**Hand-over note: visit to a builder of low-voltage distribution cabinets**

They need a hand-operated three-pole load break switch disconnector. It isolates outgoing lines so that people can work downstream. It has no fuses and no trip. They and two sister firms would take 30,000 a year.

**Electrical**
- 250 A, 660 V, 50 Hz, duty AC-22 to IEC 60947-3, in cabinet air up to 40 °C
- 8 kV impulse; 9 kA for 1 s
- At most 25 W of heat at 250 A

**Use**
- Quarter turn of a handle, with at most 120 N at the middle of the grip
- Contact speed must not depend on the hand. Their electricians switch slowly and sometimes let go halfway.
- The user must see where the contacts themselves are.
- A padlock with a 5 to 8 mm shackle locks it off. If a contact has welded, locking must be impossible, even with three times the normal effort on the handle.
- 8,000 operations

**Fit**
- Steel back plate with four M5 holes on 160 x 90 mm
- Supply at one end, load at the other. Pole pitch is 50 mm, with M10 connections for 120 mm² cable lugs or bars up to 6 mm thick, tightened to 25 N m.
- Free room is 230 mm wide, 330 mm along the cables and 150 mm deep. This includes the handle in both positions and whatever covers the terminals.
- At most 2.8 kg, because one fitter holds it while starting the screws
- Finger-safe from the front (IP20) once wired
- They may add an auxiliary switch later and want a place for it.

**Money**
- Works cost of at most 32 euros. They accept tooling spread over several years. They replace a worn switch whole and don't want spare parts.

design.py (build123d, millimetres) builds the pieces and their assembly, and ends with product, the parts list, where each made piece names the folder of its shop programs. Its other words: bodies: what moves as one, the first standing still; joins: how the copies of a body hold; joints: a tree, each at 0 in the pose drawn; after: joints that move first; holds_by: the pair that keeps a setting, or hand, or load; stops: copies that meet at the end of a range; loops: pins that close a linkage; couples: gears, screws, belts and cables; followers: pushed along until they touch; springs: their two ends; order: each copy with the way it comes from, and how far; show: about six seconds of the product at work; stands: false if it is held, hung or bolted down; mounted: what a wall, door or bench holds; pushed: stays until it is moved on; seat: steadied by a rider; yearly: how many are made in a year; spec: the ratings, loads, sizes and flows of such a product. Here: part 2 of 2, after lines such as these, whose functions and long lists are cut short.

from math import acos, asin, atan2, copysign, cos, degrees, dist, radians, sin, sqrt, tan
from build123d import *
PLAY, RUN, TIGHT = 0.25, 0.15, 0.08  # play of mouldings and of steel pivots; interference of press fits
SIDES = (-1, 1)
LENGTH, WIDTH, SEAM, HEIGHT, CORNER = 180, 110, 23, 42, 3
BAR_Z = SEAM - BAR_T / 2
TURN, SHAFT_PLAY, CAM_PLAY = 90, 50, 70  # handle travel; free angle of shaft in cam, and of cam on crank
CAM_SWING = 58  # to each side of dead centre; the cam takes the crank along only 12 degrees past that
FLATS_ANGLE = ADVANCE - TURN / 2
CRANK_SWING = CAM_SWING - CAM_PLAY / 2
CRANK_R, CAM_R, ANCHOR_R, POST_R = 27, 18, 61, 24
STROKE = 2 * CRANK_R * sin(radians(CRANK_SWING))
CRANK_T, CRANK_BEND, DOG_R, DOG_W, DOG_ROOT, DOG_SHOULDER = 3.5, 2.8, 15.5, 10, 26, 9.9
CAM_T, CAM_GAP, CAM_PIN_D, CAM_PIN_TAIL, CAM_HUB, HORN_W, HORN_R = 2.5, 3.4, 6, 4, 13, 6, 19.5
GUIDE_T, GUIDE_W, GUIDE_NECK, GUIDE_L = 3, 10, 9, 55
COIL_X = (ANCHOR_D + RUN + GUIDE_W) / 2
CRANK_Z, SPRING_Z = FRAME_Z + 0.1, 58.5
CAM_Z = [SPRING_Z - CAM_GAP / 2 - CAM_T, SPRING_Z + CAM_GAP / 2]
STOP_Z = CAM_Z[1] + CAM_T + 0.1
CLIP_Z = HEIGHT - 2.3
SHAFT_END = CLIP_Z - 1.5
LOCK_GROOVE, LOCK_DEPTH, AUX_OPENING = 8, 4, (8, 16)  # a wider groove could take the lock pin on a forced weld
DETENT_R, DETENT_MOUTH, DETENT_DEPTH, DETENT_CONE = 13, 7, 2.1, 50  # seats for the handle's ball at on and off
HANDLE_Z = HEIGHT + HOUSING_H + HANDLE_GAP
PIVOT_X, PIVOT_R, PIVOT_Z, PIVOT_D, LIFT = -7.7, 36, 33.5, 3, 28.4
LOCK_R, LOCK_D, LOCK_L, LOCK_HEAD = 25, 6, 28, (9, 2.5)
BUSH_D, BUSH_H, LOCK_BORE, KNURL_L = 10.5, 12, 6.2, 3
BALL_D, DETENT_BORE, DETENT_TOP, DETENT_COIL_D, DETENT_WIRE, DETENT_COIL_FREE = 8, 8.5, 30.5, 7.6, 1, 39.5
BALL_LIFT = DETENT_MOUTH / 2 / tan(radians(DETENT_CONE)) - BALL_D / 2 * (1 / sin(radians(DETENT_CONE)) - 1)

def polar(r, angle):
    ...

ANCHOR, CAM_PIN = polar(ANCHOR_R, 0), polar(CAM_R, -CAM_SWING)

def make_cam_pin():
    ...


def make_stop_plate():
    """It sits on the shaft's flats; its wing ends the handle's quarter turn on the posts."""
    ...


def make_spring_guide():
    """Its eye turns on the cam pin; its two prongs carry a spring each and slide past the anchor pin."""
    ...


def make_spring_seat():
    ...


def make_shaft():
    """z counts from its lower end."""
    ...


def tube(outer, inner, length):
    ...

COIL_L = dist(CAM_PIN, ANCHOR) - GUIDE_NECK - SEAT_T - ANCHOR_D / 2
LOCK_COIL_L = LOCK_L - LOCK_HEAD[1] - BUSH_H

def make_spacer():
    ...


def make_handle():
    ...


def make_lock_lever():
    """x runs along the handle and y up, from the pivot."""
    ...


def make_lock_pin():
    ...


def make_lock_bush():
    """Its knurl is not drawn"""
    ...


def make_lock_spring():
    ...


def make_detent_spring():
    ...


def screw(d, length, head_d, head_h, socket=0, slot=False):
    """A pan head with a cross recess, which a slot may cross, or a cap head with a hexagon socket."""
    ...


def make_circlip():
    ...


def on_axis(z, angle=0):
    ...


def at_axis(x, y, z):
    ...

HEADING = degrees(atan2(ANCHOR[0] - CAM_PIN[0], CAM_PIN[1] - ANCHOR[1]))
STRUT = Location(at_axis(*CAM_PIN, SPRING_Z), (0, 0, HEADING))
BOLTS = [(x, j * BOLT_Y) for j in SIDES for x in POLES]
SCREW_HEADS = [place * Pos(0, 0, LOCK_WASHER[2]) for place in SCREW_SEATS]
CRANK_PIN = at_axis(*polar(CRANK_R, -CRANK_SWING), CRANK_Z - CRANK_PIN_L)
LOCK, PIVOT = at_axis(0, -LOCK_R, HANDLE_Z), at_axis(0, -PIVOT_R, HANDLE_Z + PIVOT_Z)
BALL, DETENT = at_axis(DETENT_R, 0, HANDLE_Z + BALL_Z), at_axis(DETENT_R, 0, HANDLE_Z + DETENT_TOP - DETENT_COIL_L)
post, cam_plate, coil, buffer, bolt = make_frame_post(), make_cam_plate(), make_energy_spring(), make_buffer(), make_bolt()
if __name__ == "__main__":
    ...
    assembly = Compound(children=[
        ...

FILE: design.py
        on_axis(CRANK_Z + CRANK_T + 0.1) * make_spacer(),  # Spacer-1
        *[on_axis(z, -CAM_SWING) * cam_plate for z in CAM_Z],  # Cam plate
        Location(at_axis(*CAM_PIN, SPRING_Z - CAM_GAP / 2)) * make_cam_pin(),  # Cam pin-1
        STRUT * make_spring_guide(),  # Spring guide-1
        *[STRUT * Location((i * COIL_X, -GUIDE_NECK, 0), (90, 0, 0)) * coil for i in SIDES],  # Energy spring
        STRUT * Location((0, -GUIDE_NECK - COIL_L, 0), (90, 0, 0)) * make_spring_seat(),  # Spring seat-1
        on_axis(STOP_Z, -TURN / 2) * make_stop_plate(),  # Stop plate-1
        on_axis(SHAFT_END) * make_shaft(),  # Shaft-1
        on_axis(CLIP_Z + 0.7) * tube(16, 8.4, 1.6),  # Shaft washer-1
        on_axis(CLIP_Z) * make_circlip(),  # Circlip-1
        on_axis(HANDLE_Z) * make_handle(),  # Handle-1
        SCREW_HEADS[4] * screw(4, 12, 7, 4, socket=3),  # Handle screw-1
        Plane(PIVOT, (0, -1, 0), (-1, 0, 0)).location * make_lock_lever(),  # Lock lever-1
        Location(PIVOT, (0, 90, 0)) * Pos(0, 0, PIVOT_X) * Solid.make_cylinder(PIVOT_D / 2 + 0.02, 16),  # Pivot pin-1
        Location(LOCK) * make_lock_pin(),  # Lock pin-1
        Location(LOCK) * make_lock_bush(),  # Lock bush-1
        Location(LOCK) * Pos(0, 0, BUSH_H) * make_lock_spring(),  # Lock spring-1
        Location(BALL) * Sphere(BALL_D / 2),  # Detent ball-1
        Location(DETENT) * make_detent_spring(),  # Detent spring-1
    ])


def made(name, material, finish, **more):
    return {name: {"folder": name.lower().replace(" ", "_"), "material": material, "finish": finish, **more}}


def copies(name, count):
    return [f"{name}-{i + 1}" for i in range(count)]


def put(names, way, travel):
    return {"put": [names] if isinstance(names, str) else names, "from": way, "travel": travel}


UP, DOWN, BACK, RIGHT = [0, 0, 1], [0, 0, -1], [0, 1, 0], [1, 0, 0]
YELLOW = "#c9b25a zinc steel"
LAG = SHAFT_PLAY / 2 - FLATS_ANGLE - CAM_SWING  # from on, the handle turns so far before it takes the cam along
TRIP = CAM_SWING + 3  # so much further on, the springs overcome friction
THROWN, AT_OFF = SHAFT_PLAY - LAG, 2 * CAM_SWING - TURN  # how far the cam has gained on the handle
PICK_UP = 2 * CAM_SWING - THROWN  # on its way back from off, the handle takes the cam along here
GUIDE_SWING, SQUEEZE = 2 * (CAM_SWING + HEADING), dist(CAM_PIN, ANCHOR) - (ANCHOR_R - CAM_R)
RATIO, ALONG = STROKE / (2 * CRANK_SWING), [*polar(1, HEADING), 0]
CRANK_RANGE = [-PLAY / RATIO, 2 * CRANK_SWING + PLAY / RATIO]

product = {
    "name": "Three-pole load break switch disconnector, 250 A",
    "yearly": 30000,
    "pieces": {
        **made("Base", "BMC", "#3a3c3d plastic"),
        **made("Cover", "BMC", "#d6d6d2 plastic"),
        **made("Window", "PC V0", "clear"),
        **made("Housing", "PBT-GF30 V0", "#d6d6d4 plastic"),
        **made("Position label", "polyester film", "#0a78d2 plastic"),
        **made("Rating label", "polyester film", "#c3c9cd plastic"),
        **made("Terminal", "copper ETP", "#e4d5bc silver"),
        **made("Shroud", "PC V0", "clear"),
        **made("Slider", "BMC", "#d6d6d2 plastic"),
        **made("Blade", "copper ETP", "silver"),
        **made("Contact spring", "stainless spring steel 301", "stainless steel", flexible=True),
        **made("Shoe", "PA6 V0", "#ece8dc plastic"),
        **made("Buffer", "rubber PU", "#c98a2b rubber"),
        **made("Arc plate", "steel DC01", "zinc steel"),
        **made("Bottom plate", "structural steel S355", "zinc steel"),
        **made("Top plate", "structural steel S355", "zinc steel"),
        **made("Frame post", "cold-heading steel C10C", "zinc steel", set=True),
        **made("Anchor pin", "cold-heading steel C10C", "zinc steel"),
        **made("Crank", "structural steel S355", "blackened steel"),  # cold-forming strip S355MC, for the tight bend of the dog
        **made("Crank pin", "cold-heading steel C10C", "zinc steel", set=True),
        **made("Spacer", "sintered bronze", "bronze"),
        **made("Cam plate", "case-hardening steel 16MnCr5", "blackened steel"),
        **made("Cam pin", "cold-heading steel C10C", "zinc steel", set=True),
        **made("Spring guide", "mild steel S235", "zinc steel"),
        **made("Energy spring", "spring steel", "blackened steel"),
        **made("Spring seat", "structural steel S355", "zinc steel"),
        **made("Stop plate", "structural steel S355", "zinc steel"),
        **made("Shaft", "steel C45", "zinc steel"),
        **made("Handle", "PA6-GF30", "#26272a plastic"),
        **made("Lock lever", "steel DC01", "chrome"),
        **made("Lock pin", "cold-heading steel C10C", "zinc steel"),
        **made("Lock bush", "brass C260", "brass"),
        **made("Lock spring", "spring steel", "blackened steel"),
        **made("Detent spring", "spring steel", "blackened steel"),
        "Detent ball": {"bought": "BALL 8"},
        "Body screw": {"bought": "ISO7045 M4x25", "finish": YELLOW},
        "Lock washer": {"bought": "spring washer DIN 127 B4", "material": "spring steel", "finish": YELLOW, "grams": 0.2},
        "Body nut": {"bought": "ISO4032 M4"},
        "Terminal screw": {"bought": "ISO7045 M4x10", "finish": YELLOW},
        # The terminal bolts are delivered loose; they are tightened on the cable lugs.
        "Terminal bolt": {"bought": "ISO4017 M10x25", "finish": YELLOW},
        "Terminal washer": {"bought": "ISO7089 M10", "finish": YELLOW},
        "Spring washer": {"bought": "spring washer DIN 127 B10", "material": "spring steel", "finish": YELLOW, "grams": 2.5},
        "Terminal nut": {"bought": "ISO4032 M10", "finish": YELLOW},
        "Mechanism screw": {"bought": "TAPPING 3.5x13"},
        # Its plain half goes in first and carries the lever; its grooves are not drawn
        "Pivot pin": {"bought": "grooved pin ISO 8745 3x16", "material": "free-cutting steel 11SMnPb30", "finish": "blackened steel", "grams": 0.9},
        "Shaft washer": {"bought": "ISO7089 M8"},
        "Circlip": {"bought": "DIN6799 6"},
        "Handle screw": {"bought": "ISO4762 M4x12", "finish": "blackened steel"},
    },
    "bodies": {
        "body": ["Base-1"],
        "handle": ["Shaft-1", "Stop plate-1", "Handle-1", "Handle screw-1", "Lock washer-5", "Pivot pin-1", "Lock bush-1", "Lock spring-1", "Detent spring-1",
                   "Circlip-1", "Shaft washer-1"],
        "ball": ["Detent ball-1"],
        "cam": copies("Cam plate", 2) + ["Cam pin-1"],
        "guide": ["Spring guide-1"] + copies("Energy spring", 2),
        "seat": ["Spring seat-1", "Anchor pin-1"],
        "crank": ["Crank-1", "Crank pin-1", "Spacer-1"],
        "shoe": ["Shoe-1"],
        "slider": ["Slider-1"] + copies("Blade", 12) + copies("Contact spring", 6),
        "lock lever": ["Lock lever-1"],
        "lock pin": ["Lock pin-1"],
    },
    "joins": [
        ["Window-1", "Cover-1", "glue"], ["Position label-1", "Housing-1", "glue"], ["Rating label-1", "Housing-1", "glue"],
        *[[name, "Base-1", "snap"] for name in copies("Shroud", 6)],
        *[[name, plate, "stake"] for name in copies("Frame post", 4) for plate in ("Bottom plate-1", "Top plate-1")],
        *[["Cam pin-1", plate, "stake"] for plate in copies("Cam plate", 2)],
        ["Crank pin-1", "Crank-1", "stake"], ["Circlip-1", "Shaft-1", "snap"],
        ["Pivot pin-1", "Handle-1", "press"], ["Lock bush-1", "Handle-1", "press"],
    ],
    "joints": [
        {"name": "switch", "type": "hinge", "on": "body", "moves": "handle", "at": at_axis(0, 0, SPRING_Z), "axis": UP, "range": [0, TURN], "after": {"snap": 0}, "holds_by": ["Detent ball-1", "Housing-1"]},
        {"name": "detent", "type": "slide", "on": "handle", "moves": "ball", "at": BALL, "axis": UP, "range": [0, BALL_LIFT + RUN]},
        # The shaft takes the cam along at -LAG; past dead centre the springs throw it ahead of the hand, through its free angle, to THROWN.
        {"name": "snap", "type": "hinge", "on": "handle", "moves": "cam", "at": at_axis(0, 0, SPRING_Z), "axis": UP, "range": [-LAG, THROWN], "after": {"switch": PICK_UP, "snap": -LAG}},
        {"name": "guide", "type": "hinge", "on": "cam", "moves": "guide", "at": at_axis(*CAM_PIN, SPRING_Z), "axis": DOWN, "range": [-0.5, GUIDE_SWING + 0.5]},
        {"name": "seat", "type": "slide", "on": "guide", "moves": "seat", "at": at_axis(*ANCHOR, SPRING_Z), "axis": ALONG, "range": [-SQUEEZE - RUN, RUN]},
        {"name": "crank", "type": "hinge", "on": "body", "moves": "crank", "at": at_axis(0, 0, CRANK_Z), "axis": UP, "range": CRANK_RANGE},
        {"name": "slider", "type": "slide", "on": "body", "moves": "slider", "at": [0, 0, BAR_Z], "axis": RIGHT, "range": [-PLAY, STROKE + PLAY]},
        {"name": "shoe", "type": "hinge", "on": "crank", "moves": "shoe", "at": CRANK_PIN, "axis": DOWN, "range": CRANK_RANGE},
        # The lock spring folds the lever back, unless a padlock hangs in it.
        {"name": "lock lever", "type": "hinge", "on": "handle", "moves": "lock lever", "at": PIVOT, "axis": [-1, 0, 0], "range": [0, LIFT], "after": {"switch": TURN, "snap": AT_OFF}, "holds_by": "hand"},
        {"name": "lock pin", "type": "slide", "on": "handle", "moves": "lock pin", "at": LOCK, "axis": DOWN, "range": [0, LOCK_DEPTH + 2]},  # its room in the handle; the floor of the groove stops it at 5
    ],
    "followers": [
        {"joint": "crank", "between": ["Crank-1", "Cam plate-1"], "pushed": True},
        {"joint": "detent", "between": ["Detent ball-1", "Housing-1"], "toward": -1},
        {"joint": "lock pin", "between": ["Lock pin-1", "Lock lever-1"], "toward": -1},
    ],
    "couples": [{"follows": "slider", "drive": "crank", "ratio": RATIO, "between": ["Slider-1", "Shoe-1"]},
                {"follows": "shoe", "drive": "slider", "ratio": 1 / RATIO, "between": ["Shoe-1", "Slider-1"]}],
    "loops": [{"between": ["seat", "body"], "at": at_axis(*ANCHOR, SPRING_Z), "axis": UP}],
    "stops": [
        *[{"joint": "switch", "at": a, "between": ["Stop plate-1", post]} for a, post in ((0, "Frame post-2"), (TURN, "Frame post-1"))],
        *[{"joint": "snap", "at": a, "between": ["Cam plate-1", "Shaft-1"]} for a in (-LAG, THROWN)],
        *[{"joint": name, "at": a, "between": ["Cam plate-1", post]} for name, a, post in (("switch", 0, "Frame post-1"), ("snap", THROWN, "Frame post-2"))],
        *[{"joint": "slider", "at": s, "between": ["Slider-1", name]} for s, name in zip((-PLAY, STROKE + PLAY), copies("Buffer", 2))],
        {"joint": "lock lever", "at": 0, "between": ["Lock lever-1", "Handle-1"]},
        {"joint": "lock lever", "at": LIFT, "between": ["Lock pin-1", "Housing-1"]},
    ],
    "springs": [
        *[{"copy": name, "from": ["guide", list((STRUT * Pos(i * COIL_X, -GUIDE_NECK)).position)], "to": ["seat", list((STRUT * Pos(i * COIL_X, -GUIDE_NECK - COIL_L)).position)]}
          for i, name in zip(SIDES, copies("Energy spring", 2))],
        {"copy": "Detent spring-1", "from": ["ball", DETENT], "to": ["handle", at_axis(DETENT_R, 0, HANDLE_Z + DETENT_TOP)]},
        {"copy": "Lock spring-1", "from": ["handle", at_axis(0, -LOCK_R, HANDLE_Z + BUSH_H)], "to": ["lock pin", at_axis(0, -LOCK_R, HANDLE_Z + BUSH_H + LOCK_COIL_L)]},
    ],
    "order": [
        {"put": ["Base-1"]},
        put(copies("Terminal", 6), UP, 15),
        put(copies("Lock washer", 11)[5:], DOWN, 20), put(copies("Terminal screw", 6), DOWN, 30),
        put(copies("Buffer", 2), UP, 30),
        {"group": "contacts", "steps": [
            {"put": ["Slider-1"]},
            *[{"put": copies("Blade", 12)[i::4], "path": [[0, 0, z], [0, 45, 0]]} for i, z in enumerate((3, 3, -3, -3))],
            put(copies("Contact spring", 6), BACK, 35),
            put("Shoe-1", UP, 10)]},
        {"put": ["@contacts"], "path": [[STROKE, 0, 0], [0, 0, 30]]},
        put(copies("Arc plate", 18), UP, 30),
        {"group": "mechanism", "steps": [
            {"put": ["Bottom plate-1"]},
            put(copies("Frame post", 4) + ["Anchor pin-1"], UP, 10),
            {"group": "output", "steps": [{"put": ["Crank-1"]}, put("Crank pin-1", DOWN, 10)]},
            put("@output", UP, 40),
            put("Spacer-1", UP, 25),
            {"group": "store", "steps": [
                {"put": ["Cam plate-1"]}, put("Cam pin-1", UP, 10), put("Spring guide-1", UP, 10), put("Cam plate-2", UP, 10),
                put(copies("Energy spring", 2), ALONG, 50), put("Spring seat-1", ALONG, 15)]},
            put("@store", UP, 30),  # a jig holds the springs short until the top plate is riveted; pivots and contacts are greased
            put("Stop plate-1", UP, 15),
            put("Shaft-1", UP, 35),
            put("Top plate-1", UP, 35),
            put("Shaft washer-1", DOWN, 15), put("Circlip-1", [-1, 0, 0], 12)]},
        {"group": "top", "steps": [
            {"put": ["Cover-1"]},
            put("Window-1", DOWN, 20),
            put("@mechanism", UP, 15),
            put("Housing-1", UP, 60),
            put(copies("Mechanism screw", 4), UP, 50),
            put(["Position label-1", "Rating label-1"], UP, 30)]},
        put("@top", UP, 20),
        put(copies("Body nut", 4), DOWN, 20),  # on the pegs of the jig in which the body is screwed shut
        put(copies("Lock washer", 4), UP, 10), put(copies("Body screw", 4), UP, 35),
        {"group": "grip", "steps": [
            {"put": ["Handle-1"]},
            put("Lock lever-1", UP, 40), put("Pivot pin-1", RIGHT, 20),
            put("Lock pin-1", DOWN, 30), put("Lock spring-1", DOWN, 30), put("Lock bush-1", DOWN, 12),
            put("Detent spring-1", DOWN, 30)]},
        put("Detent ball-1", UP, 10),
        put("@grip", UP, 25),
        put("Lock washer-5", UP, 35), put("Handle screw-1", UP, 45),
        put(copies("Terminal washer", 6), UP, 20), put(copies("Spring washer", 6), UP, 20), put(copies("Terminal nut", 6), UP, 20),
        put(copies("Terminal bolt", 6), DOWN, 30),
        *[{"put": [f"Shroud-{i}"], "path": [[0, 0, 24], [0, j * 110, 0]]} for i, j in ((3, -1), (2, -1), (1, -1), (4, 1), (5, 1), (6, 1))],
    ],
    "show": [
        {"move": {"switch": LAG, "snap": -LAG}, "seconds": 0.3}, {"move": {"switch": LAG + TRIP, "snap": -LAG}, "seconds": 1},
        {"move": {"switch": LAG + TRIP, "snap": THROWN}, "seconds": 0.3}, {"move": {"switch": TURN, "snap": AT_OFF}, "seconds": 0.4},
        {"move": {"lock lever": LIFT}, "seconds": 0.8}, {"move": {"lock lever": 0}, "seconds": 0.8},
        {"move": {"switch": PICK_UP, "snap": THROWN}, "seconds": 0.3}, {"move": {"switch": PICK_UP - TRIP, "snap": THROWN}, "seconds": 1},
        {"move": {"switch": PICK_UP - TRIP, "snap": -LAG}, "seconds": 0.3}, {"move": {"switch": 0, "snap": 0}, "seconds": 0.4},
    ],
    "stands": False, "mounted": ["Base-1"],
    "spec": {
        "volts": 660, "amps": 250, "hz": 50, "ka": 9, "bil_kv": 8, "watts_lost": 21, "grams": 2500,
        "ip": 20,  # from the front, with the shrouds on
        "mates": [[name, "stud M10", [*p, SEAM], UP] for name, p in zip(copies("Terminal", 6), BOLTS)],
        "work": [{"drive": "snap", "by": "spring", "out": "slider", "travel": 21, "newtons": 158}],  # the blades ride up the bevels
        "loads": [{"joint": "switch", "newton_metres": 30}],  # three times the working torque, as IEC 60947-3 tries it
    },
}
